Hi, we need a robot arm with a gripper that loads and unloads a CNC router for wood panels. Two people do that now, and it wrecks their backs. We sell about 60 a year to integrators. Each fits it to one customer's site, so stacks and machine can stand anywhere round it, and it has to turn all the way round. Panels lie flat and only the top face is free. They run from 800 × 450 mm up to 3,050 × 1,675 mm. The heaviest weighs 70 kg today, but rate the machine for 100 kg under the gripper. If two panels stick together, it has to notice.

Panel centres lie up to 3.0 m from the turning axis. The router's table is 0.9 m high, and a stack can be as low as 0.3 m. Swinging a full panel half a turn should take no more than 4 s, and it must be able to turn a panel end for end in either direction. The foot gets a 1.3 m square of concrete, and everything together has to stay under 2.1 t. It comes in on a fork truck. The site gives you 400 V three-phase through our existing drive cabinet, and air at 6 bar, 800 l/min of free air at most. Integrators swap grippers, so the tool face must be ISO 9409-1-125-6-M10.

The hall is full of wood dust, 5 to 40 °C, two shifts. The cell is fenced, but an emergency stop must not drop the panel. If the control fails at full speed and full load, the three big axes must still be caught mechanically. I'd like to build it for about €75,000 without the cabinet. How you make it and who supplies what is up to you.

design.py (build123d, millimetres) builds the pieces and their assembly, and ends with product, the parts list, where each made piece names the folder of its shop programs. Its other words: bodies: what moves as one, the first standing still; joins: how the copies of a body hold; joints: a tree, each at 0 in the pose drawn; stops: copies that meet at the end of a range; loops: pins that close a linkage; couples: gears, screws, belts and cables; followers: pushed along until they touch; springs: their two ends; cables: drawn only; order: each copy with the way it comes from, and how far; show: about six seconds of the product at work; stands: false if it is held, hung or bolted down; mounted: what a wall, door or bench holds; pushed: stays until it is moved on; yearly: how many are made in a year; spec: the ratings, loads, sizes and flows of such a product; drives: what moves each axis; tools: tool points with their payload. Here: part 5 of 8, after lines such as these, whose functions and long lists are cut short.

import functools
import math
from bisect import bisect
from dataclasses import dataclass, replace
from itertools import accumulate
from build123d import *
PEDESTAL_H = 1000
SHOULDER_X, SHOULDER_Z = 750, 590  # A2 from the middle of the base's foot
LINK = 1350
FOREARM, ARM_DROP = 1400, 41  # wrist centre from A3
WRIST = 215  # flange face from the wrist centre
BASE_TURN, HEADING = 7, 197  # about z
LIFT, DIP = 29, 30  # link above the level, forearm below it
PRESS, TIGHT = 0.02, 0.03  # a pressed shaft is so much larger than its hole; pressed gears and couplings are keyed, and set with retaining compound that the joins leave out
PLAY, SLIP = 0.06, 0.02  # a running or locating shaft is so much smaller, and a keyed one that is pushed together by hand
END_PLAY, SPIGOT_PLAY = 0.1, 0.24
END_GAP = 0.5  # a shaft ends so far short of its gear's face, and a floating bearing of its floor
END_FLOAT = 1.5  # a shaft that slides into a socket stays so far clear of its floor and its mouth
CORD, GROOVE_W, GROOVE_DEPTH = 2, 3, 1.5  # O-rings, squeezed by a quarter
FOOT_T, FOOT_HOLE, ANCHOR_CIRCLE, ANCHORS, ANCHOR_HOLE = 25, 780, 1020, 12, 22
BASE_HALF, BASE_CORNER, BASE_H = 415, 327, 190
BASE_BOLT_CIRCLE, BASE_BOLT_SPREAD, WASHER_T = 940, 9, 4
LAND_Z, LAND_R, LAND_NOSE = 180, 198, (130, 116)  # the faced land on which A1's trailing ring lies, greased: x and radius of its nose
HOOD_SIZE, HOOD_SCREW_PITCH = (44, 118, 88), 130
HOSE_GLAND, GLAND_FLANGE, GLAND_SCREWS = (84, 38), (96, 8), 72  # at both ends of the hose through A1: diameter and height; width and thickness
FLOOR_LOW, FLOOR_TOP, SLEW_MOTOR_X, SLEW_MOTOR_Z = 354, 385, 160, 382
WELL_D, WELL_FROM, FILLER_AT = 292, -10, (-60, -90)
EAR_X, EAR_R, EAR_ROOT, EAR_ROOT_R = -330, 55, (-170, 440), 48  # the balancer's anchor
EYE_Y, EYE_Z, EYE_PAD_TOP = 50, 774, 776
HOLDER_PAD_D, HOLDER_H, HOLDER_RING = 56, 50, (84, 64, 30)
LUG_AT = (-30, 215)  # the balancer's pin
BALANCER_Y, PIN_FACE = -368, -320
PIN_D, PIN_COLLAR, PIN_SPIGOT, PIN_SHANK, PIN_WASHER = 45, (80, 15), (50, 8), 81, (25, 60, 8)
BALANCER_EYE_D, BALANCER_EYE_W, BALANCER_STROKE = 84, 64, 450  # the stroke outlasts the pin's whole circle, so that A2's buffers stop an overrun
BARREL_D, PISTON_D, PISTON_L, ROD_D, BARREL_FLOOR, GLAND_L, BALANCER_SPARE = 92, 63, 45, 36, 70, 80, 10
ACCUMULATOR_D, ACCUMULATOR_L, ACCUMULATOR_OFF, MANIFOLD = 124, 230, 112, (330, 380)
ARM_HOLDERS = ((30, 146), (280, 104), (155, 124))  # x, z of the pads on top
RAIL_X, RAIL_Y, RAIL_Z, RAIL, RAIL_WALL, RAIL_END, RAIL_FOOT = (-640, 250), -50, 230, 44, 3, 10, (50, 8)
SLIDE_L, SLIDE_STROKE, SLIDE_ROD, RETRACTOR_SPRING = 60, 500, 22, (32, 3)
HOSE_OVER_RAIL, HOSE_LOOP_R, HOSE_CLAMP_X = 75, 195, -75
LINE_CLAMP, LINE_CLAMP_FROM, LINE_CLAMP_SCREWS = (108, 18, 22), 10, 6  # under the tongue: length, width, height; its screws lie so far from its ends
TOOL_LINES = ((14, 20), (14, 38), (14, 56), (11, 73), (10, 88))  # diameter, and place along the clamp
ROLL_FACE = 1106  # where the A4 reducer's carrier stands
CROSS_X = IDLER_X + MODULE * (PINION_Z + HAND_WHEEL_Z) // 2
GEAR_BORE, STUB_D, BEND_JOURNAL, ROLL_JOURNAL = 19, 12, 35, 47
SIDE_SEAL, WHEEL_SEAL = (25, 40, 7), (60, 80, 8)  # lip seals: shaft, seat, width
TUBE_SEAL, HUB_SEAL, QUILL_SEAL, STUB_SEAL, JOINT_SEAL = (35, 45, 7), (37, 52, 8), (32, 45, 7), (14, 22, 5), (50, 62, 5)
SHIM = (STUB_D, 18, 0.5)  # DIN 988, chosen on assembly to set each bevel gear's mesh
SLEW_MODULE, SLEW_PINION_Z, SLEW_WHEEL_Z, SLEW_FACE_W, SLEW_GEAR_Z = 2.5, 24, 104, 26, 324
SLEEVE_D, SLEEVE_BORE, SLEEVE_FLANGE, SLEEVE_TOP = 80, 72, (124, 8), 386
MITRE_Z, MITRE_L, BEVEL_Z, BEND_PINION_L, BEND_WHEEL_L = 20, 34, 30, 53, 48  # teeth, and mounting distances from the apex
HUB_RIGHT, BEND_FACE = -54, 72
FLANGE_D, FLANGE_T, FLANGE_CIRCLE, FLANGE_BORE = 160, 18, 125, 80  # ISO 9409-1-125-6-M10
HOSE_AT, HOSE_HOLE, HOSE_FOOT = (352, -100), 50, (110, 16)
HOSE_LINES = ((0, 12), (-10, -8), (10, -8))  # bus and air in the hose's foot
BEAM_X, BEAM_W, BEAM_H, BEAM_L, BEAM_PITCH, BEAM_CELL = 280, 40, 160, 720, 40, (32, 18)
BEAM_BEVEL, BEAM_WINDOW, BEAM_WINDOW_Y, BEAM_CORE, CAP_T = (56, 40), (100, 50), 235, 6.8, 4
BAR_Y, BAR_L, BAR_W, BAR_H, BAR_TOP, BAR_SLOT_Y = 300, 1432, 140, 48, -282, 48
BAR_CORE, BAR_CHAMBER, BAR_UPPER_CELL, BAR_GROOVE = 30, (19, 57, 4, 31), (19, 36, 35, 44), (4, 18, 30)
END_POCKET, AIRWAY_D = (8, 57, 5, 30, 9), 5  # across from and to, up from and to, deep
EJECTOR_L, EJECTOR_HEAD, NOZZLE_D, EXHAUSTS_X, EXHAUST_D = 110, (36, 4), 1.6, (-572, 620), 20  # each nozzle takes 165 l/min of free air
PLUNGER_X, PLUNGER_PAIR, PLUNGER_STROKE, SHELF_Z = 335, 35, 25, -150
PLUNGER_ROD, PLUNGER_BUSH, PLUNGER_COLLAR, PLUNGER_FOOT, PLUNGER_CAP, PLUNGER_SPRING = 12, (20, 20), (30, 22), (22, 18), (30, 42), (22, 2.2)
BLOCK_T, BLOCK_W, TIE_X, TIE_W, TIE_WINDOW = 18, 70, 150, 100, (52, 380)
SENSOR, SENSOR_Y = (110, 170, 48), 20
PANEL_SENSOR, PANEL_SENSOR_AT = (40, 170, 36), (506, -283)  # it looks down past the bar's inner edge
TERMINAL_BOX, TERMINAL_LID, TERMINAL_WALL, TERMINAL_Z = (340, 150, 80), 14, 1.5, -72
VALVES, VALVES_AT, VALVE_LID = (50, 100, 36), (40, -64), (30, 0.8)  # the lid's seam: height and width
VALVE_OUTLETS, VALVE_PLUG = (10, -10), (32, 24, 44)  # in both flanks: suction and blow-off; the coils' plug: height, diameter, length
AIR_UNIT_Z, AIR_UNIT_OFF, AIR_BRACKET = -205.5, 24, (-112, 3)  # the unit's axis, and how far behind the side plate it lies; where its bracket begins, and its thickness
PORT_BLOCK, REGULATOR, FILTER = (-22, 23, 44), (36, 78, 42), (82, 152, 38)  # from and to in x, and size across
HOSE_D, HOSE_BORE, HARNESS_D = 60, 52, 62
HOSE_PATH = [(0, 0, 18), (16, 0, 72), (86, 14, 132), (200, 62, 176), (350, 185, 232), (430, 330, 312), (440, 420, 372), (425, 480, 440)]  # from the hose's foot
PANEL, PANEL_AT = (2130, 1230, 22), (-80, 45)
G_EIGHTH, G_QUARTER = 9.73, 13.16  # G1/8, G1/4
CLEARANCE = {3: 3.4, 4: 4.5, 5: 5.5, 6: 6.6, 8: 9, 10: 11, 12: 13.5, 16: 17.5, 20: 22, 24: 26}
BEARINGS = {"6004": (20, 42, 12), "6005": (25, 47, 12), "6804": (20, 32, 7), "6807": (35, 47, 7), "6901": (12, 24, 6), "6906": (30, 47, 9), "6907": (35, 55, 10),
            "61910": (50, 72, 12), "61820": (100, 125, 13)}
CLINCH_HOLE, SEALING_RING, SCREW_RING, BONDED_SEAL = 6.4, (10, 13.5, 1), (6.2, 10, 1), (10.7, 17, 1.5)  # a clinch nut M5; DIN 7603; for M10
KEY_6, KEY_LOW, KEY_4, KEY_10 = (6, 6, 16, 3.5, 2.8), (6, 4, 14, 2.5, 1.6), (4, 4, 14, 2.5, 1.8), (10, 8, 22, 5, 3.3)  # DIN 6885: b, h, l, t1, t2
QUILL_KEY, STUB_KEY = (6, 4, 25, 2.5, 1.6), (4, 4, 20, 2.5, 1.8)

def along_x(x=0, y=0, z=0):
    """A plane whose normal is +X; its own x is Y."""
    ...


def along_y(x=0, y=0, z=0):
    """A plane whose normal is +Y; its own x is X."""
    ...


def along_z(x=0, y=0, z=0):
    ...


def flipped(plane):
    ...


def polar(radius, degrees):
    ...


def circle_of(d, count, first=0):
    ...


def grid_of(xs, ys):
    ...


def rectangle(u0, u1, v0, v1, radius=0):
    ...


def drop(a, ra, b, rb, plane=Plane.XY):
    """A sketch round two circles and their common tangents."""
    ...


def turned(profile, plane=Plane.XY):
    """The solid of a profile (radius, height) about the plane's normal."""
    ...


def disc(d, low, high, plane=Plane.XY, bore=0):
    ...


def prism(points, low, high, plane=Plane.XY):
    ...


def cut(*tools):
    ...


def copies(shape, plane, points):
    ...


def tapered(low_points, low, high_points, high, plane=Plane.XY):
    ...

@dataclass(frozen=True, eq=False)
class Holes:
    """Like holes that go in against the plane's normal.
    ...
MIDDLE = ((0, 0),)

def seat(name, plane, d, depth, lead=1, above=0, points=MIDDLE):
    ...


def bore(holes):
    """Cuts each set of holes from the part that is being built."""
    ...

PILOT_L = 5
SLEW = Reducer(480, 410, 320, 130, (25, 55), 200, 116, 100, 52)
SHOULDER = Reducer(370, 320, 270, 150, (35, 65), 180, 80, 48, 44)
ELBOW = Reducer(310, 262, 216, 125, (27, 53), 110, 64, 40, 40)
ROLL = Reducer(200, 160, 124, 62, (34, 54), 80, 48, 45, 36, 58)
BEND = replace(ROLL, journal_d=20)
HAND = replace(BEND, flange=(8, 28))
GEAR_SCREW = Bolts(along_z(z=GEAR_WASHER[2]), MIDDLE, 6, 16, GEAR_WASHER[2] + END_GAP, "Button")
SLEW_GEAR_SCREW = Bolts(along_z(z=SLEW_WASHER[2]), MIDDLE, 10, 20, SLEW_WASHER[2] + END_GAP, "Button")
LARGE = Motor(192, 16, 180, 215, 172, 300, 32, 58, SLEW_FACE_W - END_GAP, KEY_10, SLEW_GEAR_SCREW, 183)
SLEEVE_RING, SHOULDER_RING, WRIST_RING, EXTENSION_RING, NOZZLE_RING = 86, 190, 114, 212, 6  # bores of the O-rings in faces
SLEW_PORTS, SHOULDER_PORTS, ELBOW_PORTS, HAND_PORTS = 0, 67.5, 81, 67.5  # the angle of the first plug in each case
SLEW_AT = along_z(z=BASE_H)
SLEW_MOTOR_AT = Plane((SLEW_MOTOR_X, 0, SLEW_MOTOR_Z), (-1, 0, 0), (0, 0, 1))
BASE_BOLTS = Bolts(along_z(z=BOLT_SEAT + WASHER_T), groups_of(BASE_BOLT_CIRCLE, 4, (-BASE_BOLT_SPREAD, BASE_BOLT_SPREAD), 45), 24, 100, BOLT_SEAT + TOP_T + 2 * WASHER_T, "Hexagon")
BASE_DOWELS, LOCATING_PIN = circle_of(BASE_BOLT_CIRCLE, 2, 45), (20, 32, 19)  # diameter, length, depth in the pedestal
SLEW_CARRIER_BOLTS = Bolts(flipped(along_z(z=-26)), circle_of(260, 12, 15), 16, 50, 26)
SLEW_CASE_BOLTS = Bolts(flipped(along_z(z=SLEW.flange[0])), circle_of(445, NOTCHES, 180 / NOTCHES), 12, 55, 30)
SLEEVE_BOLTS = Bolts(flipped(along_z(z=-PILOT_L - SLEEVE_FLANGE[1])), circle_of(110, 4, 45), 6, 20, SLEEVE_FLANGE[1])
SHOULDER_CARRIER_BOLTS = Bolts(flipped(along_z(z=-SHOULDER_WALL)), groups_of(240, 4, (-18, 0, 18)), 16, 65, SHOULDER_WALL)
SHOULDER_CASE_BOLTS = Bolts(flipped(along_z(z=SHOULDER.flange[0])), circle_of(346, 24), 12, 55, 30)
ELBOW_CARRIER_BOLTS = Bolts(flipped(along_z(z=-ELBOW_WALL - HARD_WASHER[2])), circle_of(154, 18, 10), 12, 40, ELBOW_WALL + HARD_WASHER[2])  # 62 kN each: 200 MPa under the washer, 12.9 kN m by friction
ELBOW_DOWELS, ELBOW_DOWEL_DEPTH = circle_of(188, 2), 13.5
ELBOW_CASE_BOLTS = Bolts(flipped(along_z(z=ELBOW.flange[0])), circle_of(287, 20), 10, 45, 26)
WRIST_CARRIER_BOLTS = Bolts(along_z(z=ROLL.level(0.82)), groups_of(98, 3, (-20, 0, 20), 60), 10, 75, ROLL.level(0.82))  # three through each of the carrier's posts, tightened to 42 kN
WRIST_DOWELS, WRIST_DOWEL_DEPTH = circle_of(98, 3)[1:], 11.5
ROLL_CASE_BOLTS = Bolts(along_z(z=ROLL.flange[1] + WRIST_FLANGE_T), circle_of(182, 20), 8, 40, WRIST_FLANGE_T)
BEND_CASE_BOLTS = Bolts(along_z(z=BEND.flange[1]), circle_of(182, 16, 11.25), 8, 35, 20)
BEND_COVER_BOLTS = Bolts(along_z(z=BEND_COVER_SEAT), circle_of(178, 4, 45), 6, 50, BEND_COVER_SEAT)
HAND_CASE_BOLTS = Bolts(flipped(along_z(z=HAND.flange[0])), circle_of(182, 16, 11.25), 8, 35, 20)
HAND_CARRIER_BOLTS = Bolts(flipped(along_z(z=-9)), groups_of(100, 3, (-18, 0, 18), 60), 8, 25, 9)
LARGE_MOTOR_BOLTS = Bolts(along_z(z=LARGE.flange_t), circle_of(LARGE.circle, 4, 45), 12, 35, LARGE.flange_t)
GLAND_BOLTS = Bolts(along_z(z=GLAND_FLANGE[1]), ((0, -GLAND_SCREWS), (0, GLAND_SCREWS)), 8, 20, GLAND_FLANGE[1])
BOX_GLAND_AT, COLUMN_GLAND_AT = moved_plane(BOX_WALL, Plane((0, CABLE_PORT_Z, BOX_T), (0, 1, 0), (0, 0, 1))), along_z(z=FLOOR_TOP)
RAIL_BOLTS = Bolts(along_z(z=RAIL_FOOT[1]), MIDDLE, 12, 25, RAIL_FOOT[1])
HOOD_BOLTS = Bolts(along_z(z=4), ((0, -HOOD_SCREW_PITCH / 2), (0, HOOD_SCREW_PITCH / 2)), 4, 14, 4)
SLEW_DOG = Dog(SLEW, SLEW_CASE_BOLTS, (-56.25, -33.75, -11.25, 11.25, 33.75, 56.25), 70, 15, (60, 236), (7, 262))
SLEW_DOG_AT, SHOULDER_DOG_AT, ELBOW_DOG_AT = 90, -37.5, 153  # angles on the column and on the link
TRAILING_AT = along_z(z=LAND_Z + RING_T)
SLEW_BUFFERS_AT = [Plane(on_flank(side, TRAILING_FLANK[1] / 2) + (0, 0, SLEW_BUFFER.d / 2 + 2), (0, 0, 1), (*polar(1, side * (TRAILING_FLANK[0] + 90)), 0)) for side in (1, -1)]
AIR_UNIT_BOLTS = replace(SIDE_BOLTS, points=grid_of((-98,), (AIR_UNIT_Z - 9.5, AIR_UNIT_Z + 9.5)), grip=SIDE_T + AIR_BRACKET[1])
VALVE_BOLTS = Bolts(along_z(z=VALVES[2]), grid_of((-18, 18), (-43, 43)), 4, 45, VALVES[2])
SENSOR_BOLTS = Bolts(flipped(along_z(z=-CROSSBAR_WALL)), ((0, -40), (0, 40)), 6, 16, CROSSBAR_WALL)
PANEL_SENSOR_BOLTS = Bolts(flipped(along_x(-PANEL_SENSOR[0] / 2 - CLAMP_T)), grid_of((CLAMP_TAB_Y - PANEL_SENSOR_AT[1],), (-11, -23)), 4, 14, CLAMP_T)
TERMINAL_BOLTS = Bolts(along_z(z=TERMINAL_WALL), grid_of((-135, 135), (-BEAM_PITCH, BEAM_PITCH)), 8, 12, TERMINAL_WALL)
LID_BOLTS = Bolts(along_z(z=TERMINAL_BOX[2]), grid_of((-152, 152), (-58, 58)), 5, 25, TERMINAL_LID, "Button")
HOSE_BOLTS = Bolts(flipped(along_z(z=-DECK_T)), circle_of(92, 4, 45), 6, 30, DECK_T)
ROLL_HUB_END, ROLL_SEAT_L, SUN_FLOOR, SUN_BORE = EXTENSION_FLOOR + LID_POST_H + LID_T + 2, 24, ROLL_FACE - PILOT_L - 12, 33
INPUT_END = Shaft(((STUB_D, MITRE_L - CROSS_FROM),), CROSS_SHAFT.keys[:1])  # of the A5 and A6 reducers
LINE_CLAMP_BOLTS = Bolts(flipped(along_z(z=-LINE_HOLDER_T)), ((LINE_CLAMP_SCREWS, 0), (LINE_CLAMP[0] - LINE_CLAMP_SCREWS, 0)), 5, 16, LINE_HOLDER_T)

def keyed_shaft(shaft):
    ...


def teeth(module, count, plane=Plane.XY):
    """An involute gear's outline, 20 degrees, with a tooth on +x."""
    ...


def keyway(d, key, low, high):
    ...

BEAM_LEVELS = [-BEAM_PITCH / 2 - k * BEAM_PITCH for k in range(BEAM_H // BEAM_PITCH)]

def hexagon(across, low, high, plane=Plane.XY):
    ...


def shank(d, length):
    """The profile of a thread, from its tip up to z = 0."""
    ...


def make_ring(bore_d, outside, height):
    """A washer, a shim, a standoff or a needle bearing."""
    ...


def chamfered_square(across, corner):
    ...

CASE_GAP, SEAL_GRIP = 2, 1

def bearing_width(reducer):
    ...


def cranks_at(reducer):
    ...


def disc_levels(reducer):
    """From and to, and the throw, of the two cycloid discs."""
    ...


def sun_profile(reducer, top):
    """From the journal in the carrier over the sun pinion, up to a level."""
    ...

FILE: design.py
def make_centre_gear():
    low, bore_r = SLEW_GEAR_Z - BASE_H, SLEEVE_D / 2 + 3
    shoulder, (journal, _, width) = FLOOR_LOW - BASE_H, BEARINGS["61820"]
    with BuildPart() as gear:
        add(turned([(bore_r, SLEW.level(0.63)), ((SLEW.journal_d - PLAY) / 2, SLEW.level(0.63)), *sun_profile(SLEW, low), (journal / 2 + 3, low), (journal / 2 + 3, shoulder),
                    ((journal + PRESS) / 2, shoulder), ((journal + PRESS) / 2, shoulder + width), (bore_r, shoulder + width)]))
        extrude(teeth(SLEW_MODULE, SLEW_WHEEL_Z, along_z(z=low)), SLEW_FACE_W, dir=(0, 0, 1))
        cut(disc(2 * bore_r, low, low + SLEW_FACE_W))
    return gear.part


def make_pinion_shaft(reducer, motor_z, neck_d):
    """The input of a main reducer, with its socket for a large motor whose face lies at motor_z."""
    floor, top = motor_z + LARGE.shaft_l + END_FLOAT, reducer.level(0.96) - END_PLAY
    mouth, socket, journal = floor - LARGE.hub_l, (SHOULDER.journal_d - PLAY) / 2, (reducer.journal_d - PLAY) / 2
    with BuildPart() as shaft:
        add(turned([(0, mouth), (socket, mouth), (socket, floor + 4), (neck_d / 2, floor + 8), (neck_d / 2, reducer.level(0.6)), (journal, reducer.level(0.63)), *sun_profile(reducer, top), (0, top)]))
        cut(disc(LARGE.shaft_d, mouth, floor), keyway(LARGE.shaft_d, LARGE.key, mouth, floor))
    return shaft.part


def make_hollow_sun():
    floor, top, collar, socket = SUN_FLOOR - ROLL_FACE, ROLL.level(0.94), -PILOT_L - END_PLAY, WHEEL_SEAL[0] / 2
    mouth = floor - ROLL_SEAT_L
    with BuildPart() as sun:
        add(turned([(SUN_BORE / 2, mouth), (socket - 1.2, mouth), (socket, mouth + 4), (socket, collar), ((ROLL.journal_d - PLAY) / 2, collar), *sun_profile(ROLL, top), (SUN_BORE / 2, top)]))
        cut(disc(ROLL_JOURNAL, mouth, floor), keyway(ROLL_JOURNAL, KEY_LOW, mouth, floor))
        bore([seat("quill's seal", flipped(along_z(z=floor)), QUILL_SEAL[1], END_GAP + QUILL_SEAL[2], 0.5)])
    return sun.part


def make_reducer_cap():
    """It covers the heads of a wrist reducer's carrier screws; the oil passes through its windows."""
    hub, top, spigot_r = ROLL.level(0.94) + 2 * END_PLAY, ROLL.length + 2, ROLL.race_r + TIGHT / 2
    with BuildPart() as cap:
        add(turned([(SUN_BORE / 2, hub), (22, hub), (22, ROLL.length), (ROLL.race_r - 3, ROLL.length), (ROLL.race_r - 3, hub), (spigot_r, hub), (spigot_r, ROLL.length),
                    (ROLL.body_d / 2 - 2, ROLL.length), (ROLL.body_d / 2 - 2, top), (SUN_BORE / 2, top)]))
        bore([Holes("oil windows", along_z(z=top), circle_of(110, 8), 16, top - ROLL.length)])
    return cap.part


def make_bend_input():
    shoulder, top, collar = BEND_WHEEL_L - BEND_FACE, BEND.level(0.94), -PILOT_L - END_PLAY
    with BuildPart() as shaft:
        add(turned([(0, shoulder), (BEND.journal_d / 2 + 2, shoulder), (BEND.journal_d / 2 + 2, collar), ((BEND.journal_d - PLAY) / 2, collar), *sun_profile(BEND, top), (0, top)]))
        add(keyed_shaft(INPUT_END).moved(Pos(0, 0, shoulder - INPUT_END.length)))
    return shaft.part


def make_hand_input():
    shoulder, top, journal = WRIST - FLANGE_T - CROSS_X - MITRE_L, HAND.level(0.96) - END_PLAY, (HAND.journal_d - PLAY) / 2
    with BuildPart() as shaft:
        add(turned([(0, HAND.level(0.63)), (journal, HAND.level(0.63)), *sun_profile(HAND, top), (journal, top), (journal, shoulder), (0, shoulder)]))
        add(keyed_shaft(INPUT_END).moved(Pos(0, 0, shoulder)))
    return shaft.part


SLEW_CARRIER_HOLES = [SLEW_CARRIER_BOLTS.tapped(), SLEEVE_BOLTS.tapped()]
SHOULDER_CARRIER_HOLES = [SHOULDER_CARRIER_BOLTS.tapped()]
ELBOW_CARRIER_HOLES = [ELBOW_CARRIER_BOLTS.tapped(), Holes("dowels", flipped(Plane.XY), ELBOW_DOWELS, 16, 15, "flat")]
WRIST_DOWEL_HOLES = Holes("dowels", flipped(Plane.XY), WRIST_DOWELS, 10, 9, "flat")
WRIST_CARRIER_HOLES, HAND_CARRIER_HOLES = [WRIST_CARRIER_BOLTS.clear(), WRIST_DOWEL_HOLES], [HAND_CARRIER_BOLTS.tapped(), WRIST_DOWEL_HOLES]
SLEW_CASE_HOLES = [SLEW_CASE_BOLTS.clear(), *SLEW.port_holes(SLEW_PORTS, 16)]
SHOULDER_CASE_HOLES = [SHOULDER_CASE_BOLTS.clear(), *SHOULDER.port_holes(SHOULDER_PORTS, 16)]
ELBOW_CASE_HOLES = [ELBOW_CASE_BOLTS.clear(), *ELBOW.port_holes(ELBOW_PORTS, 16)]
ROLL_CASE_HOLES = [ROLL_CASE_BOLTS.tapped(ROLL.flange[1] - ROLL.flange[0])]
BEND_CASE_HOLES = [BEND_CASE_BOLTS.clear(), BEND_COVER_BOLTS.on(along_z(z=BEND.flange[1])).tapped()]
HAND_CASE_HOLES = [HAND_CASE_BOLTS.clear(), *HAND.port_holes(HAND_PORTS, G_EIGHTH)]

# ---------------------------------------------------------------- bought: balancer

LUG_R, ANCHOR_R = math.hypot(*LUG_AT), SHOULDER_X - EAR_X
LUG_ANGLE = math.degrees(math.atan2(LUG_AT[1], LUG_AT[0])) + LIFT


def balancer_length(turn):
    """From eye to eye, with the link turned down so far from the pose."""
    x, z = polar(LUG_R, LUG_ANGLE - turn)
    return math.hypot(ANCHOR_R + x, z)


BALANCER_SHUT = ANCHOR_R - LUG_R - BALANCER_SPARE
BALANCER_OPEN, BARREL_ROOM = BALANCER_SHUT + BALANCER_STROKE, BARREL_FLOOR + BALANCER_STROKE + PISTON_L
ACCUMULATORS_AT = [flipped(along_x(MANIFOLD[0], *polar(ACCUMULATOR_OFF, angle))) for angle in (135, 225)]
MANIFOLD_HOLES = [Holes("accumulator ports", at, MIDDLE, 28, 22, "thread", fine=1.5) for at in ACCUMULATORS_AT]


def balancer_eye():
    return disc(BALANCER_EYE_D, -BALANCER_EYE_W / 2, BALANCER_EYE_W / 2, along_y())


def make_balancer_cylinder():
    start = BALANCER_EYE_D / 2 - 10
    with BuildPart() as cylinder:
        add(balancer_eye())
        add(turned([(0, start), (BALANCER_EYE_W / 2 - 6, start), (BALANCER_EYE_W / 2 - 6, BARREL_FLOOR - 24), (BARREL_D / 2, BARREL_FLOOR - 14), (BARREL_D / 2, BARREL_ROOM + GLAND_L - 20),
                    (PISTON_D / 2, BARREL_ROOM + GLAND_L), (0, BARREL_ROOM + GLAND_L)], along_x()))
        for at in ACCUMULATORS_AT:
            extrude(drop((0, 0), BARREL_D / 2 + 4, (at.origin.Y, at.origin.Z), 30, along_x(MANIFOLD[0])), MANIFOLD[1] - MANIFOLD[0], dir=(1, 0, 0))
        add(disc(50, 0, 110, flipped(along_y(sum(MANIFOLD) / 2))))  # the pressure gauge
        bore(MANIFOLD_HOLES)
        cut(disc(PIN_D, -BALANCER_EYE_W / 2, BALANCER_EYE_W / 2, along_y()), disc(PISTON_D, BARREL_FLOOR, BARREL_ROOM, along_x()), disc(ROD_D + PLAY, BARREL_ROOM, BARREL_ROOM + GLAND_L, along_x()))
    return cylinder.part


def make_balancer_rod():
    back = BARREL_FLOOR - BALANCER_SHUT
    with BuildPart() as rod:
        add([balancer_eye(), disc(ROD_D, back, 0, along_x()), disc(PISTON_D - PLAY, back, back + PISTON_L, along_x())])
        cut(disc(PIN_D, -BALANCER_EYE_W / 2, BALANCER_EYE_W / 2, along_y()))
    return rod.part


def make_accumulator():
    r, wall = ACCUMULATOR_D / 2, 9
    with BuildPart() as vessel:
        add(turned([*shank(28, 18), (22, 0), (22, 16), (r, 30, 30), (r, ACCUMULATOR_L - 20, 40), (14, ACCUMULATOR_L - 14), (14, ACCUMULATOR_L), (0, ACCUMULATOR_L)]))
        cut(turned([(0, -18), (6, -18), (6, 26), (r - wall - 16, 34), (r - wall, 52), (r - wall, ACCUMULATOR_L - 56), (r - wall - 24, ACCUMULATOR_L - 30), (0, ACCUMULATOR_L - 26)]))
    return vessel.part


# ---------------------------------------------------------------- bought: cabling and air

def hose_ring(plane, width=HOLDER_RING[2]):
    outer, inner, half = HOLDER_RING[0] / 2, HOLDER_RING[1] / 2, width / 2
    return turned([(inner, 2 - half), (inner + 2, -half), (outer - 2, -half), (outer, 2 - half), (outer, half - 2), (outer - 2, half), (inner + 2, half), (inner, half - 2)], plane)


def make_hose_holder():
    under = HOLDER_H - HOLDER_RING[1] / 2 - 2
    with BuildPart() as holder:
        add(turned([*shank(12, 16), (18, 0), (18, 4), (10, 6), (10, under), (0, under)]))
        add(hose_ring(along_x(z=HOLDER_H)))
    return holder.part

def make_line_clamp():
    length, width, height = LINE_CLAMP
    with BuildPart() as clamp:
        add(prism(rectangle(0, length, -width / 2, width / 2, 2), 0, height))
        cut(*(disc(d + 0.4, -width / 2, width / 2, along_y(x, 0, height / 2)) for d, x in TOOL_LINES))
        bore([LINE_CLAMP_BOLTS.tapped()])
    return clamp.part


# The tool's hose is clamped on an outrigger, turns forward in a loop, is clamped again on the slide and leaves through the guide ring. The spring pushes the slide back with 70 to 250 N.
RAIL_AXIS, RAIL_PADS = along_x(0, RAIL_Y, RAIL_Z), [along_z(x, 0, z) for x, z in ARM_HOLDERS[::2]]
HOSE_Z, HOSE_CLAMP_Y, SLIDE_X, GUIDE_X = RAIL_Z + HOSE_OVER_RAIL, RAIL_Y + 2 * HOSE_LOOP_R, RAIL_X[0] + RAIL_END + SLIDE_L / 2, RAIL_X[1] - HOLDER_RING[2] / 2
RETRACTOR_SPRING_X = (SLIDE_X + SLIDE_L / 2, RAIL_X[1] - RAIL_END)


def ring_on_post(x, y, width=HOLDER_RING[2]):
    return [hose_ring(along_x(x, y, HOSE_Z), width), prism(rectangle(x - width / 2, x + width / 2, y - 10, y + 10), RAIL_Z + RAIL / 2 - RAIL_WALL, HOSE_Z - HOLDER_RING[1] / 2 - 2)]


def make_retractor_rail():
    (rear, front), half, (foot, foot_t), stop = RAIL_X, RAIL / 2, RAIL_FOOT, SLIDE_X + SLIDE_L / 2 + SLIDE_STROKE
    with BuildPart() as rail:
        add(prism(rectangle(-half, half, -half, half, 3), rear, front, RAIL_AXIS))
        cut(prism(rectangle(RAIL_WALL - half, half - RAIL_WALL, RAIL_WALL - half, half), rear + RAIL_END, front - RAIL_END, RAIL_AXIS))
        add(disc(SLIDE_ROD, rear, front, RAIL_AXIS))
        add([prism(rectangle(-half + 1, half - 1, half - RAIL_WALL, half), x, x + HOLDER_RING[2], RAIL_AXIS) for x in (stop, front - HOLDER_RING[2])])  # the slide's stop, and the guide's bridge
        for pad in RAIL_PADS:
            add(prism(rectangle(-foot / 2, foot / 2, RAIL_Y - half + 4, foot / 2, 4), 0, foot_t, pad))
            add(prism(rectangle(-foot / 2, foot / 2, RAIL_Y - half + 4, RAIL_Y + half - 4, 4), foot_t, RAIL_Z - half - pad.origin.Z, pad))
            bore([RAIL_BOLTS.on(pad).clear()])
        add(prism(rectangle(HOSE_CLAMP_X - 15, HOSE_CLAMP_X + 15, RAIL_Y + half - 1, HOSE_CLAMP_Y + 15), RAIL_Z - 11, RAIL_Z + half - RAIL_WALL))
        add([*ring_on_post(HOSE_CLAMP_X, HOSE_CLAMP_Y), *ring_on_post(GUIDE_X, RAIL_Y)])
    return rail.part


def make_retractor_slide():
    half = RAIL / 2 - RAIL_WALL - 0.2
    with BuildPart() as slide:
        add(prism(rectangle(-half, half, -half, RAIL / 2), SLIDE_X - SLIDE_L / 2, SLIDE_X + SLIDE_L / 2, RAIL_AXIS))
        add(ring_on_post(SLIDE_X, RAIL_Y, SLIDE_L))
        cut(disc(SLIDE_ROD + 0.1, *RAIL_X, RAIL_AXIS))
    return slide.part


def make_retractor_spring():
    d, wire = RETRACTOR_SPRING
    return make_ring(d - 2 * wire, d, RETRACTOR_SPRING_X[1] - RETRACTOR_SPRING_X[0])


HOOD_BACK, HOOD_SEAT = -14, 26
HOOD_MOUTH = flipped(along_y(0, -HOOD_SIZE[1] / 2 - 28, 64))


def make_connector_housing():
    w, l = HOOD_SIZE[0] / 2, HOOD_SIZE[1] / 2
    with BuildPart() as housing:
        add(prism(rectangle(-w, w, -HOOD_SCREW_PITCH / 2 - 7, HOOD_SCREW_PITCH / 2 + 7, 5), 0, HOOD_BOLTS.grip))
        add(prism(rectangle(5 - w, w - 5, 5 - l, l - 5, 3), HOOD_BACK, 0))
        add(prism(rectangle(-w, w, -l, l, 5), HOOD_BOLTS.grip, HOOD_SEAT))
        add([prism(rectangle(side * w, side * (w + 4), -16, 16), 12, HOOD_SEAT + 14) for side in (-1, 1)])  # the locking levers
        bore([HOOD_BOLTS.clear()])
    return housing.part


def make_connector_hood():
    w, l, h = HOOD_SIZE[0] / 2, HOOD_SIZE[1] / 2, HOOD_SIZE[2]
    with BuildPart() as hood:
        add(tapered(rectangle(-w, w, -l, l, 5), HOOD_SEAT, rectangle(2 - w, w - 2, 2 - l, l - 6, 5), h))
        add([hexagon(36, -32, -18, HOOD_MOUTH), turned([(0, -18), (17, -18), (17, -4), (14, 0), (0, 0)], HOOD_MOUTH)])
    return hood.part


def make_panel_socket():
    with BuildPart() as socket:
        add(turned([*shank(16, 15), (10, 0), (10, 4), (7, 4), (7, 16), (0, 16)]))
        cut(disc(12, 8, 16))
    return socket.part


FITTING_H, ELBOW_H, ELBOW_REACH = 21, 48, 24


def make_bulkhead_union():
    with BuildPart() as union:
        add([turned([*shank(16, 15), (7, 0), (7, FITTING_H), (0, FITTING_H)]), hexagon(19, 0, 5)])
        cut(disc(6, -15, FITTING_H), disc(8.2, 5, FITTING_H), disc(8.2, -15, 1))
    return union.part


def make_hose_gland():
    """It clamps the hose's end, and the rubber star in that end which grips each line; the star isn't drawn"""
    (d, height), (width, thickness) = HOSE_GLAND, GLAND_FLANGE
    with BuildPart() as gland:
        for _, y in GLAND_BOLTS.points:
            extrude(drop((0, 0), width / 2, (0, y), 13), thickness, dir=(0, 0, 1))
        add(turned([(0, thickness), (d / 2, thickness), (d / 2, height - 3), (d / 2 - 3, height), (0, height)]))
        cut(disc(HARNESS_D + 1, 0, height), disc(SLEEVE_D + 4, 0, thickness / 2))
        bore([GLAND_BOLTS.clear()])
    return gland.part


def make_long_elbow():
    with BuildPart() as elbow:
        add([turned([*shank(G_EIGHTH, 6), (6, 0), (6, ELBOW_H - 14), (7.5, ELBOW_H - 14), (7.5, ELBOW_H + 5), (4.5, ELBOW_H + 8), (0, ELBOW_H + 8)]), hexagon(14, 0, 22)])
        add(disc(14, 0, ELBOW_REACH, along_x(z=ELBOW_H)))
        cut(disc(5.6, -6, ELBOW_H + 2), disc(8.2, 0, ELBOW_REACH, along_x(z=ELBOW_H)))
    return elbow.part


GAUGE_D, GAUGE_Z, GAUGE_T = 44, 38, 24


def make_gauge_case():
    with BuildPart() as case:
        add([turned([*shank(G_EIGHTH, 8), (5, 0), (5, GAUGE_Z), (0, GAUGE_Z)]), hexagon(14, 0, 10)])
        add(turned([(0, -GAUGE_T / 2), (GAUGE_D / 2, -GAUGE_T / 2, 2), (GAUGE_D / 2, GAUGE_T / 2), (0, GAUGE_T / 2)], along_x(z=GAUGE_Z)))
        cut(disc(GAUGE_D - 4, GAUGE_T / 2 - 4, GAUGE_T / 2, along_x(z=GAUGE_Z)), disc(3, -8, GAUGE_Z))
    return case.part


def make_gauge_dial():
    face = along_x(GAUGE_T / 2 - 3, 0, GAUGE_Z)
    with BuildPart() as dial:
        add(disc(GAUGE_D - 4, -1, 0, face))
        with BuildSketch(face):
            with PolarLocations(0.38 * GAUGE_D, 11, -45, 270, endpoint=True):
                Rectangle(3, 0.6)
        extrude(amount=-1, mode=Mode.SUBTRACT)
        cut(disc(2, -1, 0, face))
    return dial.part


def make_gauge_pointer():
    face = along_x(GAUGE_T / 2 - 3, 0, GAUGE_Z)
    with BuildPart() as pointer:
        add([prism([(-4, -7), (-7, -4), (11, 11)], 0, 0.6, face), disc(2, -1, 0, face)])
    return pointer.part


SWITCH = (46, 22, 30)  # length, width and height; its body swivels on the stud
SWITCH_MOUTH = along_x(SWITCH[0] - 9, 0, 18)


def make_vacuum_switch():
    length, width, height = SWITCH
    with BuildPart() as switch:
        add([turned([*shank(G_EIGHTH, 8), (0, 0)]), hexagon(14, 0, 6), prism(rectangle(-9, length - 9, -width / 2, width / 2, 3), 6, height)])
        cut(disc(3, -8, 6))
    return switch.part


PANEL_SENSOR_MOUTH = along_y(0, PANEL_SENSOR[1] / 2 + 14, PANEL_SENSOR[2] / 2)


def make_panel_sensor():
    w, l, h = PANEL_SENSOR[0] / 2, PANEL_SENSOR[1] / 2, PANEL_SENSOR[2]
    with BuildPart() as sensor:
        add(prism(rectangle(-w, w, -l, l, 4), 0, h))
        chamfer(sensor.faces().sort_by(Axis.Z)[-1].edges(), 2)
        add([disc(18, -12, 0, along_z(0, l - 16)), disc(12, -14, 0, PANEL_SENSOR_MOUTH)])  # the transducer and the socket
        bore([PANEL_SENSOR_BOLTS.tapped()])
    return sensor.part


def make_ejector():
    """A multi-stage nozzle along z, from the face of its head."""
    r, (head, head_t) = BAR_CORE / 2 - 0.05, EJECTOR_HEAD
    with BuildPart() as ejector:
        add(turned([(NOZZLE_D / 2, 0), (head / 2, 0), (head / 2, head_t), (r, head_t), (r, 30), (r - 3, 34), (r - 3, EJECTOR_L), (8, EJECTOR_L), (3, 30), (3, 9), (NOZZLE_D / 2, 9)]))
        cut(*copies(disc(AIRWAY_D, 0, 14), Plane.XY, circle_of(23, 2)), disc(AIRWAY_D, -12, 12, along_x(z=12.5)))
    return ejector.part


VALVE_INLET = flipped(along_z(0, 0, 14))
LEFT_OUTLETS, RIGHT_OUTLETS = ([Plane((side * VALVES[0] / 2, v, VALVES[2] / 2 - 2), (0, 0, -1), (side, 0, 0)) for v in VALVE_OUTLETS] for side in (-1, 1))
VALVE_PLUG_AT = flipped(along_x(-VALVES[0] / 2, VALVE_PLUG[0], VALVES[2] / 2 - 2))
VALVE_HOLES = [Holes("outlets", at, MIDDLE, G_EIGHTH, 8, "tap") for at in LEFT_OUTLETS + RIGHT_OUTLETS]


def make_valve_block():
    w, l, h, (seam, gap) = VALVES[0] / 2, VALVES[1] / 2, VALVES[2], VALVE_LID
    with BuildPart() as block:
        add([prism(rectangle(-w, w, -l, l, 3), 0, seam), prism(rectangle(1 - w, w - 1, 1 - l, l - 1, 2), seam, seam + gap), prism(rectangle(-w, w, -l, l, 3), seam + gap, h)])
        chamfer(block.faces().sort_by(Axis.Z)[-1].edges(), 1)
        bore([VALVE_BOLTS.clear(), Holes("push-in inlet", flipped(Plane.XY), MIDDLE, 8.2, 16), *VALVE_HOLES])
    return block.part


def make_valve_plug():
    _, d, length = VALVE_PLUG
    with BuildPart() as connector:
        add(turned([(0, 0), (d / 2 - 3, 0), (d / 2 - 3, 4), (d / 2, 4), (d / 2, 16), (d / 2 - 2, 17), (d / 2 - 2, length - 10), (6, length - 6), (5, length), (0, length)], VALVE_PLUG_AT))
    return connector.part


def make_straight_fitting():
    with BuildPart() as fitting:
        add([turned([*shank(G_EIGHTH, 6), (6.5, 0), (6.5, 13), (5, 13), (5, 14), (7, 14), (7, 16), (0, 16)]), hexagon(14, 0, 6)])
        cut(disc(5.6, -6, 16), disc(8.2, 2, 16))
    return fitting.part


# The air unit lies along x behind a side plate, whose inner face is z = 0.
AIR_AXIS, AIR_UNIT_INLET = along_x(z=AIR_UNIT_OFF), along_z(z=AIR_UNIT_OFF + PORT_BLOCK[2] / 2)
AIR_UNIT_OUTLET, NIPPLE_L = AIR_AXIS.offset(FILTER[1] + 14), 9
NIPPLE_SEATS = [Holes("nipple", at, MIDDLE, G_QUARTER, NIPPLE_L + 1, "thread") for at in (AIR_AXIS.offset(PORT_BLOCK[1]), flipped(AIR_AXIS.offset(FILTER[0])))]


def make_port_block():
    (start, end, size), (tail, thickness) = PORT_BLOCK, AIR_BRACKET
    with BuildPart() as block:
        add([prism(rectangle(tail, start + 10, -size / 2 + 3, size / 2 - 3, 4), 0, thickness), prism(chamfered_square(size, 3), start, end, AIR_AXIS)])
        cut(disc(8.2, -size / 2, 0, AIR_UNIT_INLET), disc(6, 0, end, AIR_AXIS))
        bore([Holes("screws", along_z(0, -AIR_UNIT_Z, thickness), AIR_UNIT_BOLTS.points, CLEARANCE[AIR_UNIT_BOLTS.d], thickness), NIPPLE_SEATS[0]])
    return block.part


def make_regulator():
    start, end, size = REGULATOR
    middle = (start + end) / 2
    with BuildPart() as regulator:
        add([disc(18, PORT_BLOCK[1], FILTER[0], AIR_AXIS), prism(chamfered_square(size, 11), -size / 2, size / 2, along_z(middle, 0, AIR_UNIT_OFF))])
        add(turned([(0, 0), (8, 0), (8, size / 2 + 3), (10, size / 2 + 3), (10, size / 2 + 10), (9, size / 2 + 11), (0, size / 2 + 11)], along_y(middle, 0, AIR_UNIT_OFF)))
        add([turned([*shank(G_QUARTER, NIPPLE_L), (0, 0)], nipple.plane) for nipple in NIPPLE_SEATS])
        cut(disc(6, PORT_BLOCK[1] - NIPPLE_L, FILTER[0] + NIPPLE_L, AIR_AXIS))
    return regulator.part


def make_air_filter():
    start, end, d = FILTER
    with BuildPart() as bowl:
        add(turned([(3, start), (d / 2 - 2, start), (d / 2, start + 2), (d / 2, start + 14), (d / 2 - 1.5, start + 14), (d / 2 - 1.5, end - 10), (d / 2, end - 10), (d / 2, end - 2), (d / 2 - 2, end),
                    (7, end), (7, end + 14), (4.1, end + 14), (4.1, end), (3, end)], AIR_AXIS))
        bore(NIPPLE_SEATS[1:])
    return bowl.part


def make_sensor_housing():
    w, l, h = SENSOR[0] / 2, SENSOR[1] / 2, SENSOR[2]
    with BuildPart() as housing:
        add(prism(rectangle(-w, w, -l, l, 8), 0, h))
        cut(prism(rectangle(4 - w, w - 4, 4 - l, l - 4, 4), 20, h))
        bore([SENSOR_BOLTS.tapped()])
    return housing.part


def make_sensor_lid():
    w, l, h = SENSOR[0] / 2, SENSOR[1] / 2, SENSOR[2]
    with BuildPart() as lid:
        add(prism(rectangle(-w, w, -l, l, 8), h, h + 8))
        chamfer(lid.faces().sort_by(Axis.Z)[-1].edges(), 2)
        add(prism(rectangle(4 - w, w - 4, 4 - l, l - 4, 4), h - 5, h))
    return lid.part


GLANDS_AT = [along_y(x, TERMINAL_BOX[1] / 2, 34) for x in range(-120, 121, 40)]
BLIND_PLUG_AT = flipped(along_x(-TERMINAL_BOX[0] / 2, 0, 32))
TERMINAL_HOLES = [LID_BOLTS.tapped(), *(Holes("glands", at, MIDDLE, 16, 4, "thread", fine=1.5) for at in GLANDS_AT)]


def make_terminal_box():
    w, l, h = TERMINAL_BOX[0] / 2, TERMINAL_BOX[1] / 2, TERMINAL_BOX[2] - TERMINAL_LID
    with BuildPart() as box:
        add(prism(rectangle(-w, w, -l, l, 4), 0, h))
        cut(prism(rectangle(TERMINAL_WALL - w, w - TERMINAL_WALL, TERMINAL_WALL - l, l - 4, 2), TERMINAL_WALL, h))
        add(copies(disc(12, 0, h), Plane.XY, LID_BOLTS.points))
        add(turned([(0, 0), (20, 0), (20, 3, 2), (0, 3)], BLIND_PLUG_AT))
        bore([TERMINAL_BOLTS.clear(), *TERMINAL_HOLES])
    return box.part


def make_terminal_lid():
    w, l, h = TERMINAL_BOX[0] / 2, TERMINAL_BOX[1] / 2, TERMINAL_BOX[2]
    with BuildPart() as lid:
        add(prism(rectangle(-w, w, -l, l, 4), h - TERMINAL_LID, h))
        fillet(lid.faces().sort_by(Axis.Z)[-1].edges(), 3)
        cut(prism(rectangle(TERMINAL_WALL - w, w - TERMINAL_WALL, TERMINAL_WALL - l, l - TERMINAL_WALL, 2), h - TERMINAL_LID, h - 2))
        add(copies(disc(12, h - TERMINAL_LID, h), Plane.XY, LID_BOLTS.points))
        bore([LID_BOLTS.clear()])
    return lid.part


IO_MODULE_TOP = 10
IO_MODULE = rectangle(-125, 125, -60, IO_MODULE_TOP, 2)


def make_io_module():
    with BuildPart() as module:
        add(prism(IO_MODULE, TERMINAL_WALL, 56))
        cut(*copies(prism(rectangle(-0.5, 0.5, -60, IO_MODULE_TOP), 54, 56), Plane.XY, grid_of(range(-60, 101, 20), (0,))))
    return module.part


def make_gland():
    with BuildPart() as gland:
        add([turned([*shank(16, 8), (7.6, 0), (7.6, 5.5), (10.6, 7), (10.6, 20), (7.6, 25), (0, 25)]), hexagon(19, 0, 3.5)])
        cut(disc(9, -8, 25))
    return gland.part


def make_end_cap():
    with BuildPart() as cap:
        add(prism(rectangle(-BEAM_W / 2, BEAM_W / 2, -BEAM_H, -BEAM_BEVEL[1], 2), 0, CAP_T))
        add(copies(turned([(0, -10), (BEAM_CORE / 2 - 0.5, -10), (BEAM_CORE / 2 + 0.04, -9), (BEAM_CORE / 2 + 0.04, 0), (0, 0)]), Plane.XY, grid_of((0,), BEAM_LEVELS[1::2])))
    return cap.part


LUG_MOUTH = along_x(32, 0, 7)


def make_cable_lug(d):
    with BuildPart() as lug:
        add([disc(d + 10, 0, 2), prism(rectangle(d - 0.5, 12, -4, 4), 0, 2), prism(rectangle(7.5, 12, -4, 4), 0, 5), disc(9, -23, 0, LUG_MOUTH)])
        cut(disc(d + 0.4, 0, 2))
    return lug.part


PLUNGER_FREE = SHELF_Z - BAR_TOP - BLOCK_T  # from a block up to its bracket
SPRING_L = PLUNGER_FREE - PLUNGER_FOOT[1] - PLUNGER_COLLAR[1]


def make_plunger_bush():
    with BuildPart() as bush:
        add([hexagon(PLUNGER_COLLAR[0], -10, 0), disc(PLUNGER_SPRING[0] + 2, -PLUNGER_COLLAR[1], 0), disc(PLUNGER_BUSH[0], 0, PLUNGER_BUSH[1])])
        cut(disc(PLUNGER_ROD + PLAY, -PLUNGER_COLLAR[1], PLUNGER_BUSH[1]))
    return bush.part


def make_plunger_rod():
    top, stop = PLUNGER_FREE + PLUNGER_BUSH[1], PLUNGER_FREE - PLUNGER_COLLAR[1] - PLUNGER_STROKE
    with BuildPart() as rod:
        add(turned([*shank(PLUNGER_ROD, 16), (8, 0), (8, stop), (PLUNGER_ROD / 2, stop), (PLUNGER_ROD / 2, top), (5, top), (5, top + 18), (0, top + 18)]))
        add(hexagon(PLUNGER_FOOT[0], 0, PLUNGER_FOOT[1]))
    return rod.part


def make_plunger_cap():
    d, height = PLUNGER_CAP
    with BuildPart() as cap:
        add(turned([(0, 0), (d / 2, 0), (d / 2, height - 2), (d / 2 - 2, height), (0, height)]))
        cut(disc(10, 0, 22))
    return cap.part


def make_plunger_spring():
    return make_ring(PLUNGER_SPRING[0] - 2 * PLUNGER_SPRING[1], PLUNGER_SPRING[0], SPRING_L)


RIB_PITCH, RIBS_END, PROTECTORS, PROTECTOR = 14, 294, (500, 660, 780), (104, 84)
PROTECTOR_POCKET, SLEEVE_COLLAR, PAST_GRIP = (28, 12, 22), (90, 24), 8


@functools.cache
def hose_line():
    return Edge.make_spline([Vector(p) for p in HOSE_PATH], [Vector(0, 0, 1), (Vector(HOSE_PATH[-1]) - Vector(HOSE_PATH[-2])).normalized()], scale=False)


def across_hose(s):
    """The plane across the hose, so far from its foot."""
    line = hose_line()
    return Plane(line @ (s / line.length), z_dir=(way := line % (s / line.length)), x_dir=way.cross(Vector(1, -1, 0)))


def make_hose_tail():
    """The hose from the flange to the last protector; the collar and the balls hold it straight where they grip. It bends as the wrist turns, and is drawn as it lies, in straight lengths"""
    half, step = PROTECTOR[1] / 2, 2 * RIB_PITCH
    gripped = lambda s, low, high: [across_hose(s).offset(low - PAST_GRIP), across_hose(s).offset(high + PAST_GRIP)]
    stations = [across_hose(0), across_hose(0).offset(RIB_PITCH), *map(across_hose, range(step + RIB_PITCH, RIBS_END - RIB_PITCH, step)), *gripped(RIBS_END, 0, SLEEVE_COLLAR[1] / 2),
                *map(across_hose, range(RIBS_END + step + RIB_PITCH, PROTECTORS[0] - PROTECTOR[1] + RIB_PITCH, step)),
                *(at for s in PROTECTORS for at in gripped(s, -half, half))]
    with BuildPart() as tail:
        with BuildLine() as path:
            Polyline([at.origin for at in stations])
        with BuildSketch(stations[0]):
            Circle(HOSE_D / 2)
            Circle(HOSE_BORE / 2, mode=Mode.SUBTRACT)
        sweep(path=path.line, transition=Transition.RIGHT)
    return tail.part


def make_hose_protector():
    """A ball that takes the wear where the hose rubs on the arm; the seam between its halves isn't drawn"""
    d, length = PROTECTOR
    with BuildPart() as ball:
        Sphere(d / 2)
        Box(d, d, length, mode=Mode.INTERSECT)
        add(disc(d + 4, -5, 5))
        with Locations(*(Rot(0, 0, angle) * Pos(d / 2, 0, side * length / 4) for angle in range(0, 360, 60) for side in (1, -1))):
            Box(*PROTECTOR_POCKET, mode=Mode.SUBTRACT)
        cut(disc(HOSE_D, -length / 2, length / 2))
    return ball.part


def make_hose_flange():
    """It takes the end of the hose and of its sleeve, and grips the lines."""
    (d, thickness), top = HOSE_FOOT, HOSE_PATH[0][2]
    with BuildPart() as flange:
        add(turned([(0, 0), (d / 2, 0), (d / 2, thickness), (HOSE_D / 2 + 13, thickness), (HOSE_D / 2 + 13, top), (0, top)]))
        bore([HOSE_BOLTS.tapped(thickness), Holes("grips", along_z(z=top), HOSE_LINES, 9, top)])
    return flange.part


def make_spring_sleeve():
    """The ribbed sleeve that keeps the hose from kinking at the flange, with its collar. It bends with the hose, and is drawn as it lies"""
    crest, reach = HOSE_D / 2 + 10, 0.8 * RIB_PITCH
    rib = lambda r: turned([(0, -reach), (r - 6, -reach), (r, 0), (r - 6, reach), (0, reach)])
    places = [across_hose(s).location for s in range(0, RIBS_END + 1, RIB_PITCH)]
    with BuildPart() as sleeve:
        add([*(rib(crest).moved(place) for place in places), disc(SLEEVE_COLLAR[0], -SLEEVE_COLLAR[1] / 2, SLEEVE_COLLAR[1] / 2, across_hose(RIBS_END))])
        cut(*(rib(crest - 3).moved(place) for place in places), disc(HOSE_D, 0, SLEEVE_COLLAR[1], across_hose(RIBS_END)), disc(HOSE_FOOT[0], -RIB_PITCH, HOSE_PATH[0][2]))
    return sleeve.part


def make_panel():
    with BuildPart() as panel:
        Box(*PANEL, align=(Align.CENTER, Align.CENTER, Align.MAX))
    return panel.part


# ---------------------------------------------------------------- where the links stand

BASE = Pos(0, 0, PEDESTAL_H) * Rot(0, 0, BASE_TURN)
COLUMN = Pos(0, 0, PEDESTAL_H) * Rot(0, 0, HEADING)
UPPER_ARM = COLUMN * Pos(SHOULDER_X, 0, SHOULDER_Z) * Rot(0, -LIFT, 0)
ARM = UPPER_ARM * Pos(LINK, 0, 0) * Rot(0, LIFT + DIP, 0)
WRIST_CENTRE = ARM * Pos(FOREARM, 0, -ARM_DROP)
SWING = WRIST_CENTRE * Rot(0, 90 - DIP, 0)
TOOL = Pos((SWING * Pos(WRIST, 0, 0)).position)
LUG_X, LUG_Z = polar(LUG_R, LUG_ANGLE)
BALANCER = COLUMN * Pos(EAR_X, BALANCER_Y, SHOULDER_Z) * Rot(0, -math.degrees(math.atan2(LUG_Z, ANCHOR_R + LUG_X)), 0)
ROD_EYE = BALANCER * Pos(balancer_length(0), 0, 0)
X, Y, Z = (1, 0, 0), (0, 1, 0), (0, 0, 1)


def point(frame, local=(0, 0, 0)):
    return [round(c, 4) for c in (frame * Pos(local)).position]


def direction(frame, local):
    return [round(c, 8) for c in (frame * Pos(local)).position - frame.position]


def on(frame, plane):
    return frame * plane.location


def on_arm_axis(x, z=0):
    return on(ARM, along_x(x, 0, z - ARM_DROP))


def half_tooth(count):
    return Rot(0, 0, 180 / count)


# ---------------------------------------------------------------- fitting the pieces, step by step

PLACES, BODIES, JOINS, SCREWS = {}, {"base": []}, [], {}


def fit(piece, body, places, travel=0, way=Z, **joins):
    """Adds copies of a piece to a body and gives the step that brings them in, from so far along their own axis. joins: press=[copies], and the like."""
    places = places if isinstance(places, list) else [places]
    known = PLACES.setdefault(piece, [])
    names = [f"{piece}-{len(known) + k + 1}" for k in range(len(places))]
    known.extend(places)
    BODIES.setdefault(body, []).extend(names)
    JOINS.extend([name, other, how] for how, others in joins.items() for name in names for other in others)
    return {"put": names, **coming(places[0], way, travel)}


def coming(frame, way, travel):
    return {"from": direction(frame, Vector(way) * math.copysign(1, travel)), "travel": abs(travel)} if travel else {}


def together(steps, frame=None, travel=0):
    return {"put": [name for step in steps for name in step["put"]], **coming(frame, Z, travel)}


def singly(step):
    return [{**step, "put": [name]} for name in step["put"]]


def group(name, steps, frame, travel, way=Z):
    """Steps that are done aside, and the step that brings the result in."""
    return [{"group": name, "steps": steps}, {"put": [f"@{name}"], **coming(frame, way, travel)}]


def screws(bolts, body, *frames):
    piece = f"{bolts.head} screw M{bolts.d}x{bolts.length}"
    SCREWS[piece] = {"Cap": "ISO4762", "Button": "ISO7380", "Hexagon": "ISO4017"}[bolts.head] + f" M{bolts.d}x{bolts.length}"
    return fit(piece, body, bolts.places(*frames), bolts.length + 5)


def bearing(size, place, travel, inner, outer):
    """A ball bearing. inner, outer: the body of each ring and, unless it is a push fit, the copy that it is pressed on."""
    rings = [fit(f"Bearing {size} {ring} ring", body, place, press=hosts) for ring, (body, *hosts) in (("inner", inner), ("outer", outer))]
    return together(rings, place, travel)


OVER = Rot(180, 0, 0)


def face_ring(ring, body, face):
    """An O-ring in the groove of a face."""
    return fit(f"O-ring {ring}x{CORD}", body, face * Pos(0, 0, -GROOVE_DEPTH / 2), 20)


def spigot_ring(spec, body, case):
    ring, level = spec.spigot_ring
    return fit(f"O-ring {ring}x{CORD}", body, case * Pos(0, 0, level), spec.length - level + 10)


def end_screw(body, face, washer="Gear washer", bolts=GEAR_SCREW):
    """What clamps a keyed gear on its shaft's end."""
    return [fit(washer, body, face, 20), screws(bolts, body, face)]


def dowels(size, points, depth, body, face, host):
    return fit(f"Dowel {size}", body, [face * Pos(u, v, -depth) for u, v in points], 2 * depth + 10, press=[host])


def diamond_pins(size, points, depth, body, face, host):
    """Each is relieved toward the face's middle, so that it only clocks what a pilot or a round dowel centres."""
    return fit(f"Diamond pin {size}", body, [face * Pos(u, v, -depth) * Rot(0, 0, math.degrees(math.atan2(v, u))) for u, v in points], 2 * depth + 10, press=[host])


def plugs(body, places):
    return [fit("Sealing ring", body, places, 30), fit("Screw plug", body, [place * Pos(0, 0, SEALING_RING[2]) for place in places], 30)]


def oil_plugs(piece, body, frame, ports):
    return [fit(piece, body, on(frame, port.offset(-1)), 30) for port in ports]


def circlip(shaft, index, place, body, host, travel):
    z, d = shaft.clips[index]
    return fit(f"Circlip {d}", body, place * Pos(0, 0, z), travel, snap=[host])


KEYS = {key: "Key {}x{}x{}".format(*key) for key in (KEY_6, KEY_LOW, KEY_4, QUILL_KEY, STUB_KEY)}


def key(shaft, index, place, body, host, out=0):
    """A shaft's key; out: how far along the shaft it is brought before it drops in."""
    size, seat_at = shaft.keys[index][2], on(place, shaft.key_planes()[index])
    step = fit(KEYS[size], body, seat_at, 30, press=[host])
    return {"put": step["put"], "path": [direction(seat_at, (0, 0, size[3] + 0.5)), direction(place, (0, 0, out))]} if out else step


def bevel_steps(piece, apex, distance, keyed, body, host):
    """The shim, the key and a bevel gear, which is pressed on while its shaft is backed up on the bench."""
    return [fit("Shim", body, apex * Pos(0, 0, distance - SHIM[2]), -40), keyed, fit(piece, body, apex, -50, press=[host])]


def dog_steps(piece, dog, body, case, angle):
    """A reducer's case screws, with the dog that lies under some of them."""
    place = case * dog.seat(angle)
    return [screws(dog.case_bolts.but([angle + a for a in dog.screws]), body, case), fit(piece, body, place, -40), screws(dog.bolts(), body, place)]


def buffers(axis, body, frame, seats):
    return [fit(f"{axis} buffer", body, on(frame, at), 25) for at in seats]


def motor(size, spec, place, body, rotor_body, turn=Rot()):
    """The steps that lay a motor aside with its O-ring."""
    fixed = [fit(f"{size} motor {part}", body, place) for part in ("housing", "stator", "brake", "resolver", "plugs")]
    races = fit(f"{size} motor bearing", body, [place, place * Pos(0, 0, spec.level(0.6))])
    return [together([fit(f"{size} motor rotor", rotor_body, place * turn), *fixed, races]), face_ring(spec.ring, body, place * OVER)]


def reducer(axis, size, spec, carrier, case, input_step, travel=0):
    """carrier, case: the body and the place of each."""
    (inner_body, inner), (outer_body, outer) = carrier, case
    return together([
        fit(f"{axis} reducer case", outer_body, outer), fit(f"{axis} reducer carrier", inner_body, inner), input_step,
        fit(f"{size} reducer main bearing", outer_body, [outer * Pos(0, 0, z) for z in (spec.level(0.3) - bearing_width(spec), spec.level(0.63))]),
        fit(f"{size} reducer seal", outer_body, outer * Pos(0, 0, CASE_GAP)),
        fit(f"{size} reducer disc", inner_body, [inner * Pos(shift, 0, low) for low, _, shift in disc_levels(spec)]),
        fit(f"{size} reducer crank", inner_body, [inner * Pos(x, y) for x, y in cranks_at(spec)])], inner, travel)


def pedestal_steps():
    return [fit("Pedestal foot", "base", Rot(0, 0, BASE_TURN)),
            fit("Pedestal shell", "base", Pos(0, 0, FOOT_T) * Rot(0, 0, 90), 100, weld=["Pedestal foot-1"]),
            fit("Pedestal top", "base", BASE, 100, weld=["Pedestal shell-1"]),
            dowels("20x32", BASE_DOWELS[:1], LOCATING_PIN[2], "base", BASE, "Pedestal top-1"),
            fit("Diamond pin", "base", BASE * Pos(*BASE_DOWELS[1]) * Rot(0, 0, 45), 50, press=["Pedestal top-1"])]


def base_steps():
    ring, block = BASE * Pos(0, 0, LAND_Z), on(BASE, TRAILING_AT)
    stop = [fit("Trailing ring", "trailing stop", ring), *(fit(piece, "trailing stop", block, 30, weld=["Trailing ring-1"]) for piece in ("Trailing collar", "Trailing stop")),
            *buffers("A1", "trailing stop", block, SLEW_BUFFERS_AT)]
    return [fit("Base", "base", BASE), *group("trailing stop", stop, ring, 130)]

def slew_steps():
    carrier, case, floor = on(BASE, SLEW_AT), on(COLUMN, SLEW_AT), COLUMN * Pos(0, 0, FLOOR_LOW)
    drive = on(COLUMN, SLEW_MOTOR_AT)
    unit = [reducer("A1", "A1", SLEW, ("base", carrier), ("column", case), fit("A1 centre gear", "centre gear", case * half_tooth(SLEW_WHEEL_Z))),
            bearing("61820", floor, 40, ("centre gear", "A1 centre gear-1"), ("column",)), spigot_ring(SLEW, "column", case),
            face_ring(SLEEVE_RING, "base", carrier * Pos(0, 0, -PILOT_L) * OVER)]
    turret = [fit("Column", "column", COLUMN),
              fit("Shaft seal", "column", floor * Pos(0, 0, BEARINGS["61820"][2] + 11) * OVER, 200, press=["Column-1"]),
              *group("A1 reducer", unit, carrier, -200),
              *dog_steps("A1 dog", SLEW_DOG, "column", case, SLEW_DOG_AT), *oil_plugs("Filler plug", "column", case, SLEW.ports(SLEW_PORTS)),
              *group("base", base_steps(), BASE, -200), screws(SLEW_CARRIER_BOLTS, "base", carrier),
              fit("Cable sleeve", "base", carrier, -420), screws(SLEEVE_BOLTS, "base", carrier)]
    pinion = drive * Pos(0, 0, -LARGE.shaft_l - END_GAP)
    geared_motor = [*motor("Large", LARGE, drive, "column", "A1 rotor"), fit("Slew pinion", "A1 rotor", pinion, -60), *end_screw("A1 rotor", pinion * OVER, "Slew washer", SLEW_GEAR_SCREW)]
    under = BASE_BOLTS.grip
    return [*group("turret", turret, BASE, 100),
            *singly(fit("Washer M24", "base", BASE_BOLTS.places(BASE, down=WASHER_T), 30)), *singly(screws(BASE_BOLTS, "base", BASE)),
            *singly(fit("Washer M24", "base", BASE_BOLTS.places(BASE, down=under), -60)), *singly(fit("Nut M24", "base", BASE_BOLTS.places(BASE, down=under + 21.5), -60)),
            fit("Hose gland", "column", on(COLUMN, COLUMN_GLAND_AT), 450), screws(GLAND_BOLTS, "column", on(COLUMN, COLUMN_GLAND_AT)),
            *group("A1 motor", geared_motor, drive, 450), screws(LARGE_MOTOR_BOLTS, "column", drive),
            fit("Filler plug", "column", COLUMN * Pos(*FILLER_AT, FLOOR_TOP), 30), fit("Eye bolt", "column", COLUMN * Pos(SHOULDER_X, EYE_Y, EYE_Z), 60)]
